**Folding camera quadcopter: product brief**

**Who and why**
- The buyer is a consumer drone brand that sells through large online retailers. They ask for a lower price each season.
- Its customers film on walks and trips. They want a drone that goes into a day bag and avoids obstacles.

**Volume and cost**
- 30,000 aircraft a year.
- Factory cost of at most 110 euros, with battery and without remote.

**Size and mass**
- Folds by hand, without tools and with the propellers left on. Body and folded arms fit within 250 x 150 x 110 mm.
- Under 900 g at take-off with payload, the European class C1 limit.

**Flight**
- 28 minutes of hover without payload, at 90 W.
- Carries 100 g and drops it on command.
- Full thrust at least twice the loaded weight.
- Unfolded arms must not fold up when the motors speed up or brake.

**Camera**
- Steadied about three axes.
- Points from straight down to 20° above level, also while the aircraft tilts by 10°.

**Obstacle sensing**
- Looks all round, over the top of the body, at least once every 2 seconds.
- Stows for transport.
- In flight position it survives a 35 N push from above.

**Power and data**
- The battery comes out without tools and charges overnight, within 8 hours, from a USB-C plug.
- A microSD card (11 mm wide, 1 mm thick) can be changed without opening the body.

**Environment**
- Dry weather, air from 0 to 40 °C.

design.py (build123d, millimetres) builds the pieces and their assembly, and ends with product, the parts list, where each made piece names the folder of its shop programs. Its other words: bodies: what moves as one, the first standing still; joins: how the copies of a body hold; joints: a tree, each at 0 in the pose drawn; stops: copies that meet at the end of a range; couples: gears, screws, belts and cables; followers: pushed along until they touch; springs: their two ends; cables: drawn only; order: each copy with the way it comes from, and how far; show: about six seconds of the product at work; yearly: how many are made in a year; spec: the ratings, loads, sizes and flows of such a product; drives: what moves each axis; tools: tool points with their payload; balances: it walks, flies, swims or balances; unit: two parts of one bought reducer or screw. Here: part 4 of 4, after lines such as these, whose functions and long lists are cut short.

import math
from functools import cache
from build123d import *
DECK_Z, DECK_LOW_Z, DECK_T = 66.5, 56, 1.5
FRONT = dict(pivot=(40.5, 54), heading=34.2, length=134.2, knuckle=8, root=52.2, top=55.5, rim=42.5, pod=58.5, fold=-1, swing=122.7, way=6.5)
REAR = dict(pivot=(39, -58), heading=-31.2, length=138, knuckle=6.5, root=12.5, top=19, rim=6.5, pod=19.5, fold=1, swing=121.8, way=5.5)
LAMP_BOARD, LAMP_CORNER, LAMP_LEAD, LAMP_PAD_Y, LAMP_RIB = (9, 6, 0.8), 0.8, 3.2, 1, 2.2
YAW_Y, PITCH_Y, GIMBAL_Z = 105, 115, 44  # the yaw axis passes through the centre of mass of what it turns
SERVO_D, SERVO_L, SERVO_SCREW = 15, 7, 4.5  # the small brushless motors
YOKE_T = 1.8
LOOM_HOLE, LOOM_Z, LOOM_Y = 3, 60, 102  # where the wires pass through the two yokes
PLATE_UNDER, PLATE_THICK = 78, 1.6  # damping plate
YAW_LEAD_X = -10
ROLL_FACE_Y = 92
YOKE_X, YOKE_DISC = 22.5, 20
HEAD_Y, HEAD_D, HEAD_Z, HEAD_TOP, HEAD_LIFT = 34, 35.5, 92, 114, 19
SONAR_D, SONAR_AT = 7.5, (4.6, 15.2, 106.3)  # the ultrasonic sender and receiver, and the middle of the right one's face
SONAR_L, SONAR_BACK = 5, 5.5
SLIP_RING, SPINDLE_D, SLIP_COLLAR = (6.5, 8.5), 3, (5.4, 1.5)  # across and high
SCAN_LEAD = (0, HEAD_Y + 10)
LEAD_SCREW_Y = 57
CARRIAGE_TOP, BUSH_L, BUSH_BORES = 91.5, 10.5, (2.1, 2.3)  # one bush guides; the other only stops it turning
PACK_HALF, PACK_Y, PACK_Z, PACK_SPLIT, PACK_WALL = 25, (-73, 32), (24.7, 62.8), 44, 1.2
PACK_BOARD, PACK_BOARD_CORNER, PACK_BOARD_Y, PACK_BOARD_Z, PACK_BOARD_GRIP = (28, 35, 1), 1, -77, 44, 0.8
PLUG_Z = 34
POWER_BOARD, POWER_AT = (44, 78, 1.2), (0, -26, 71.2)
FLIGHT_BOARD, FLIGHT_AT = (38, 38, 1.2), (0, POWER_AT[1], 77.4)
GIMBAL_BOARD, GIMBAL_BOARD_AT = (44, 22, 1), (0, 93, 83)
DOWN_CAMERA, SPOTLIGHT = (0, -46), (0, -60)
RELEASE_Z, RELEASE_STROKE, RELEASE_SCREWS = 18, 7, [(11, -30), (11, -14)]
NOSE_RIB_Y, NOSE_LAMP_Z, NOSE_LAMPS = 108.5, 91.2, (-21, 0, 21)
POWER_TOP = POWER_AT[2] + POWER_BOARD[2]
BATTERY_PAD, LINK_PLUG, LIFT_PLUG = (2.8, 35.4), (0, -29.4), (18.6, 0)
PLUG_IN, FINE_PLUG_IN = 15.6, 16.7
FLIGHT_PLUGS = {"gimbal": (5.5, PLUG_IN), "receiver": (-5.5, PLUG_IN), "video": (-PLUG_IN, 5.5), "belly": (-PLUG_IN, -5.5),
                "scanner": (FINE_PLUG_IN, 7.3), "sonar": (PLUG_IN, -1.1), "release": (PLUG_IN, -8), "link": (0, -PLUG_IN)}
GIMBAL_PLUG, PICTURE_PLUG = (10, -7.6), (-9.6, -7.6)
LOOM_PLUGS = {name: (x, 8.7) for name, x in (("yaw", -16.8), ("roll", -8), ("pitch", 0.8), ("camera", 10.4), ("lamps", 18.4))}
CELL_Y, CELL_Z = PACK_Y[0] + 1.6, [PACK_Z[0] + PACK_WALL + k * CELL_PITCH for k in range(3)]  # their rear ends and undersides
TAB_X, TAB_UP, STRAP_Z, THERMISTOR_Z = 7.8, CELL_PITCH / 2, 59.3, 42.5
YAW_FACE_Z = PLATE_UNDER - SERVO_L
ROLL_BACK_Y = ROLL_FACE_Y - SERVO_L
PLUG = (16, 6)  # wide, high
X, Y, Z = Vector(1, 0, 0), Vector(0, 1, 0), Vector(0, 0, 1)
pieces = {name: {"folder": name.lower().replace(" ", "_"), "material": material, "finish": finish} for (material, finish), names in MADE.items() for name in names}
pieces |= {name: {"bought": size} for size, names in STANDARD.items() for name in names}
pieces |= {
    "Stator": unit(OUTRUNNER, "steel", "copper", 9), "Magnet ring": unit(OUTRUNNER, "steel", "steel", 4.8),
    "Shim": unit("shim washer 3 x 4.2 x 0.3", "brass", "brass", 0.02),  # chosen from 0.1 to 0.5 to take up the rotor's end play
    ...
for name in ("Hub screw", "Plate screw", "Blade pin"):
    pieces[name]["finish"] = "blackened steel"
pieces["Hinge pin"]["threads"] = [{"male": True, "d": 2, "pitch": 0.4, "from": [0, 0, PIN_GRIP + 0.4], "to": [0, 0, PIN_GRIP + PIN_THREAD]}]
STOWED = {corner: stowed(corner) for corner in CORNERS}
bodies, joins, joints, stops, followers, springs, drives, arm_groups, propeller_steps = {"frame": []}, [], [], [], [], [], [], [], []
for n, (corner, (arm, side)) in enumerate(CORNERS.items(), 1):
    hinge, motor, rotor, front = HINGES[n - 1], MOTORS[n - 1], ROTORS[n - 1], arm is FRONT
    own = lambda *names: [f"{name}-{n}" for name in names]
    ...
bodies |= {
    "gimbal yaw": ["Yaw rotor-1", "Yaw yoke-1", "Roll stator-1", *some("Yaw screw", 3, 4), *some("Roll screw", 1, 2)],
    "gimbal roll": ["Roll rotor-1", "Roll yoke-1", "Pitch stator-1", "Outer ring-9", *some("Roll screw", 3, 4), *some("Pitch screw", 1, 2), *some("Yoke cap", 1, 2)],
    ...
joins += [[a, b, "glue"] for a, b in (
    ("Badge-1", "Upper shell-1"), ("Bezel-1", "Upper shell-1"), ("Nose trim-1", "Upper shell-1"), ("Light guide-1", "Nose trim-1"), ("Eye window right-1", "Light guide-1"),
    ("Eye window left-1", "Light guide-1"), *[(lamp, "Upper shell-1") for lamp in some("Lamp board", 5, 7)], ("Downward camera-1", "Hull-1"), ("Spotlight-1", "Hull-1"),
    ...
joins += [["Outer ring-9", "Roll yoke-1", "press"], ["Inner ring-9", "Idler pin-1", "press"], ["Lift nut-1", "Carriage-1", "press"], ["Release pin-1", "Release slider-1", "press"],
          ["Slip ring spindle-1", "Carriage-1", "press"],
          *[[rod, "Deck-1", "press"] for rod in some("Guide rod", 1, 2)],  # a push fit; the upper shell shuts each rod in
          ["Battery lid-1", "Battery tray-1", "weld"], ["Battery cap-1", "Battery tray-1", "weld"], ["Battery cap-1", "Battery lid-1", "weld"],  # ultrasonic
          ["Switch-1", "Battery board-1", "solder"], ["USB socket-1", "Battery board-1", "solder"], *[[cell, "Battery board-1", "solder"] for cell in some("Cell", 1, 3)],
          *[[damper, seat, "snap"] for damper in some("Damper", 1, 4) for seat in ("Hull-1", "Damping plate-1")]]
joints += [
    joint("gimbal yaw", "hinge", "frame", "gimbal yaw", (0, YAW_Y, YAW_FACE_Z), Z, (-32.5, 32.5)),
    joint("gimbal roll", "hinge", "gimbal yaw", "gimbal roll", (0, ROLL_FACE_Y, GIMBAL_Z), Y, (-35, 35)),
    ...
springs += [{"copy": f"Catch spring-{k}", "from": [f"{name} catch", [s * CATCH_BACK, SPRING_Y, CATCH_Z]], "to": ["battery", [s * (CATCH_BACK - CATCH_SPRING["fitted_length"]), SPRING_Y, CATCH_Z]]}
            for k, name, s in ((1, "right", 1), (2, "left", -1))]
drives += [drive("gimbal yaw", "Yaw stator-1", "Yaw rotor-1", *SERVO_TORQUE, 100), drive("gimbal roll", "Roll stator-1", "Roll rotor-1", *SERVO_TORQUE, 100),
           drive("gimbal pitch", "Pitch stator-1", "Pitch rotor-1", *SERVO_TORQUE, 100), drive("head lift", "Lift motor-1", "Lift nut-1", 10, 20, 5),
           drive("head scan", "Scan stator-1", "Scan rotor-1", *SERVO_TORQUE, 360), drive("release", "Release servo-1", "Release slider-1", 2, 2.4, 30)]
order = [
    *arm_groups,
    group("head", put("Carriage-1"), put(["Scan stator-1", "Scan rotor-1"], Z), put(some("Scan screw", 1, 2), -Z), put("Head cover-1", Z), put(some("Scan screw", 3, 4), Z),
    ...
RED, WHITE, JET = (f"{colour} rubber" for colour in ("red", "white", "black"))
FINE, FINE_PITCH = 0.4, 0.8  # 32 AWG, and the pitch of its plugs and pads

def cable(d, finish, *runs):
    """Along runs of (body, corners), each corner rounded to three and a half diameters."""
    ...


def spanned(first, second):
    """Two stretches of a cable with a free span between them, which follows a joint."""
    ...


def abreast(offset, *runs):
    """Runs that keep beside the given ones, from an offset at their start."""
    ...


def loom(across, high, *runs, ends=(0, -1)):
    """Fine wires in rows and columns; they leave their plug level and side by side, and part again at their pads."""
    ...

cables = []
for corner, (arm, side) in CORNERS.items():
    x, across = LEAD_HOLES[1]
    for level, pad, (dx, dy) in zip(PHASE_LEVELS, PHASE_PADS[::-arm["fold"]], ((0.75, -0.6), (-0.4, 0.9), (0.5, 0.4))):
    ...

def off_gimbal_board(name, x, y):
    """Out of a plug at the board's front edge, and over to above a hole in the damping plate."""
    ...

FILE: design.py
def down_yaw_yoke(name, x, *last):
    """Through the yaw motor, and back under its yoke."""
    return [off_gimbal_board(name, x, YAW_Y), ("frame", [(x, YAW_Y, PLATE_UNDER - 1)]),
            ("gimbal yaw", [(x, y, z) for y, z in ((YAW_Y, YAW_FACE_Z - 1), (YAW_Y, 67), (ROLL_BACK_Y + 4, 67), (ROLL_BACK_Y + 2.5, LOOM_Z), *last)])]


def along_fork(name, x, lift, *last):
    """On round the yoke, through the roll motor and along the inside of the fork."""
    behind = ROLL_BACK_Y - YOKE_T - 2.6
    return [*down_yaw_yoke(name, x, (behind, LOOM_Z), (behind, GIMBAL_Z), (ROLL_BACK_Y + 1, GIMBAL_Z)),
            ("gimbal roll", [(u, v, GIMBAL_Z + w) for u, v, w in ((x, ROLL_FACE_Y, 0), (x, ROLL_FACE_Y + 2.8, 0), (x + 1, ROLL_FACE_Y + 2.8, lift), (17, ROLL_FACE_Y + 2.8, lift), *last)])]


def lead(d, *points):
    return cable(d, JET, ("frame", points))


def plug(name, back=0):
    """A socket at the flight board's edge, or a point so far out from it."""
    x, y = FLIGHT_PLUGS[name]
    out = Vector(x, 0) if abs(x) > abs(y) else Vector(0, y)
    return Vector(FLIGHT_AT) + (x, y, FLIGHT_BOARD[2] + 0.6) + out.normalized() * back


def on_power(spot, up=0.0, out=0.0):
    return spot[0] + out, POWER_AT[1] + spot[1], POWER_TOP + up


def on_gimbal(spot, up=0.6, ahead=0.0):
    return Vector(GIMBAL_BOARD_AT) + (spot[0], spot[1] + ahead, GIMBAL_BOARD[2] + up)


def into_nose_lamp(x, side, up):
    """Up from under the light's way, and back into the upper or the lower pad of the lamp's board."""
    ahead = 4.6 + up * FINE / 2
    return [(x + LAMP_LEAD + side * FINE / 2, NOSE_RIB_Y + y, NOSE_LAMP_Z + z) for y, z in ((ahead, -5), (ahead, up * LAMP_PAD_Y), (0.85, up * LAMP_PAD_Y))]


def nose_lamp_wires(up, colour):
    """One pole, from the plug to the right-hand lamp and on from lamp to lamp."""
    from_plug = [on_gimbal(LOOM_PLUGS["lamps"], 0.9, ahead) - X * up * FINE_PITCH / 2 for ahead in (0, 7)]
    runs = [from_plug, *[into_nose_lamp(x, -1, up)[::-1] for x in NOSE_LAMPS[:0:-1]]]
    return [cable(FINE, colour, ("frame", [*run, *into_nose_lamp(x, 1, up)])) for run, x in zip(runs, NOSE_LAMPS[::-1])]


def past_head(side):
    """From the flight board's front, low along the deck and outside the head, up to the nose."""
    return [(side * x, y, z) for x, y, z in ((7.5, 12, 75), (13, 17.5, 72), (20.3, 24, 72), (20.3, 28, 74), (19.8, 52, 80))]


def up_to_carriage(name, high, out, x, *last):
    """From the flight board's side, low along the deck, and in a slack bight up under the carriage."""
    low, under = DECK_Z + DECK_T + 1.2, CARRIAGE_TOP - YOKE_T - 1.6
    on_deck = [plug(name), (PLUG_IN + out, plug(name).Y, plug(name).Z), (PLUG_IN + out, FLIGHT_AT[1] + 16, low), (PLUG_IN + out - 2, 2, low), (19, out + 7, low), (13, out + 7, low)]
    on_carriage = [(x, HEAD_Y - 9, under), *[(u, v, under if w is None else w) for u, v, w in last]]
    return map(spanned, loom(3, high, ("frame", on_deck), ends=[0]), loom(3, high, ("carriage", on_carriage), ends=[-1]))


LIFT_RUN = [(6, LEAD_SCREW_Y - 3, 31), (9.5, LEAD_SCREW_Y - 5, 31), (18.6, 46, 49), (18.6, 36, 69.6), (22.6, 24, 70.4), (22.8, 12, 73.5), (22.8, 2, 73.5), (26.6, -8, 73),
            on_power(LIFT_PLUG, 0.6, 8), on_power(LIFT_PLUG, 0.6)]
ENCODER_ASIDE = Vector(0, 1.1, 0)  # the encoder's lead, from the lift motor's two wires
SUPPLY_RUN = [(0, 39, PLUG_Z + 4), (0, 39, 48), (23.6, 38, 52), (23.6, 36, 74), (21, 21, 84.5), (0, 13, 84.5)]
STRAP_RUN = [(TAB_X, PACK_BOARD_Y, STRAP_Z), (TAB_X, PACK_Y[0], STRAP_Z), (TAB_X, CELL_Y, STRAP_Z + 0.3), (2.8, CELL_Y + 10, STRAP_Z + 0.3), (2.8, 27.5, STRAP_Z + 0.3), (2.8, 27.5, PLUG_Z + PLUG[1] / 2)]
cables += [
    *[cable(0.6, colour, ("battery", [(side * x, y, z) for x, y, z in STRAP_RUN])) for side, colour in ((1, RED), (-1, JET))],
    cable(0.5, WHITE, ("battery", [(0, CELL_Y, THERMISTOR_Z), (0, PACK_BOARD_Y, THERMISTOR_Z)])),
    *[cable(2.8, colour, *abreast((side * 1.4, 0, 0), ("frame", SUPPLY_RUN))[:-1], ("frame", [on_power((side * BATTERY_PAD[0], BATTERY_PAD[1]), up) for up in (12.6 - side * 1.4, 0)]))
      for side, colour in ((1, RED), (-1, JET))],
    *loom(2, 3, off_gimbal_board("yaw", YAW_LEAD_X, YAW_Y), ("frame", [(YAW_LEAD_X, YAW_Y, PLATE_UNDER - 1.8), (-SERVO_D / 2, YAW_Y, PLATE_UNDER - 1.8)])),
    *loom(2, 3, *down_yaw_yoke("roll", -0.9, (ROLL_BACK_Y + 2, GIMBAL_Z + SERVO_D / 2))),
    *loom(2, 3, *along_fork("pitch", 0, 4.4, (20.8, LOOM_Y, 2.4), (21, PITCH_Y - SERVO_D / 2, 2))),
    *loom(2, 3, *along_fork("camera", 0.9, 3, (20.4, LOOM_Y - 3, 0), (20.4, LOOM_Y, 0), (YOKE_X + 2.55, LOOM_Y, 0), (YOKE_X + 2.55, PITCH_Y - 8.5, 0), (YOKE_X + 2.55, PITCH_Y - 5, 3),
                            (YOKE_X + 2.55, PITCH_Y - 2, 2.4), (YOKE_X + 2.55, PITCH_Y, 0), (YOKE_X - 3, PITCH_Y, 0)),
          ("camera", [(9, PITCH_Y, GIMBAL_Z), (8, PITCH_Y - 2, GIMBAL_Z + 0.3), (8, PITCH_Y - 7, GIMBAL_Z + 1.5)])),
    lead(0.8, plug("link"), on_power(LINK_PLUG, 6.8), on_power(LINK_PLUG)),
    lead(0.8, plug("gimbal"), plug("gimbal", 7), *past_head(1), (21, 64, 84), on_gimbal(GIMBAL_PLUG, ahead=-6), on_gimbal(GIMBAL_PLUG)),
    lead(0.8, plug("receiver"), plug("receiver", 7), *past_head(-1), (-19, 64, 86), (-8, 71, 87)),
    lead(0.8, plug("video"), plug("video", 8), (-22.8, -8, 73.5), (-22.6, 12, 73.5), (-25.5, 30, 70), (-25.5, 44, 52), (-9, 50, 34), (-9, 58.7, 29), (-9, 58.7, 21.9), (-9, 47, 21.4)),
    lead(0.6, on_gimbal(PICTURE_PLUG), on_gimbal(PICTURE_PLUG, ahead=-7), (2, 67.5, 76), (2, 67.5, 31), (2, 58.7, 26), (2, 58.7, 21.8), (2, 47, 21.3)),
    *[cable(0.6, colour, ("frame", [(x, y, z + lift) for x, y, z in LIFT_RUN])) for lift, colour in ((0.5, RED), (-0.3, JET))],
    cable(0.8, WHITE, ("frame", [ENCODER_ASIDE + LIFT_RUN[0]]), *abreast(ENCODER_ASIDE, ("frame", LIFT_RUN))[1:]),
    *up_to_carriage("scanner", 2, 8, 2, (2, HEAD_Y + 5, None), (*SCAN_LEAD, None), (*SCAN_LEAD, CARRIAGE_TOP + 1.6), (0, HEAD_Y + SERVO_D / 2, CARRIAGE_TOP + 1.6)),
    *up_to_carriage("sonar", 1, 9.5, 0, (0, HEAD_Y, None), (0, HEAD_Y, CARRIAGE_TOP - YOKE_T)),
    *loom(3, 1, ("head", [(0, HEAD_Y + SLIP_RING[0] / 2, SONAR_AT[2]), (0, HEAD_Y + SONAR_BACK, SONAR_AT[2])])),
    lead(0.8, plug("release"), plug("release", 10.7), (26.3, -34, 66), (26.3, -37.2, 32), (26.3, -37.2, 18.5), (14, -24, 17.5), (8, -24, 17.5)),
    *[lead(0.5, plug("belly") + (0, dy, 0), plug("belly", 10.7) + (0, dy, 0), (-26.3, -34 + dy, 66), (-26.3, -37.8 + dy, 32), (-26.3, -37.8 + dy, 19.5), (-9, y, z), (x, y, z))
      for dy, (x, y, z) in ((1, (-4.5, DOWN_CAMERA[1], 20)), (-1, (-5, SPOTLIGHT[1], 22.2)))],
    *nose_lamp_wires(-1, RED), *nose_lamp_wires(1, JET),
]

SPIN = {"front right rotor": 1, "front left rotor": -1, "rear right rotor": -1, "rear left rotor": 1}


def spun(turns):
    return {name: way * 360 * turns for name, way in SPIN.items()}

product = {
    "name": "Folding camera quadcopter",
    "yearly": 30000,
    "pieces": pieces,
    "bodies": bodies,
    "joins": joins,
    "joints": joints,
    "stops": stops,
    "followers": followers,
    "springs": springs,
    "couples": [{"follows": "lead screw", "drive": "head lift", "ratio": -720, "between": ["Lead screw-1", "Lift nut-1"], "unit": True}],
    "drives": drives,
    "tools": [{"on": "Release pin-1", "at": [0, 0, RELEASE_Z], "payload_kg": 0.1}],
    "balances": True,
    "cables": cables,
    "order": order,
    "show": [
        {"move": {**STOWED["rear right"], **STOWED["rear left"], "head lift": -HEAD_LIFT}, "seconds": 0.5},
        {"move": {"rear right fold": REAR["swing"], "rear left fold": -REAR["swing"], **STOWED["front right"], **STOWED["front left"]}, "seconds": 0.6},
        {"move": {"front right fold": -FRONT["swing"], "front left fold": FRONT["swing"]}, "seconds": 0.6},
        {"move": {"front right fold": 0, "front left fold": 0}, "seconds": 0.6},
        {"move": {"rear right fold": 0, "rear left fold": 0}, "seconds": 0.6},
        {"move": {**{name: 0 for stowed in STOWED.values() for name in stowed}, "head lift": 0}, "seconds": 0.5},
        {"light": True, "seconds": 0.2},
        {"move": {**spun(2), "head scan": 360, "gimbal yaw": 30, "gimbal roll": 25, "gimbal pitch": 15}, "seconds": 1, "steady": True},
        {"move": {**spun(4), "head scan": 720, "gimbal yaw": -30, "gimbal roll": -25, "gimbal pitch": -30}, "seconds": 1, "steady": True},
        {"move": {**spun(6), "head scan": 1080, "gimbal yaw": 0, "gimbal roll": 0, "gimbal pitch": -90, "release": -RELEASE_STROKE}, "seconds": 1, "steady": True},
    ],
    "spec": {"size": [470, 430, 120], "grams": 705, "volts": 11.4, "watts": 90, "run_hours": 0.47,
             "loads": [*[{"on": f"Propeller hub-{n}", "newtons": 4.5, "way": [0, 0, 1]} for n in (1, 3)], {"on": "Head cap-1", "newtons": 35, "way": [0, 0, -1]}]},
}
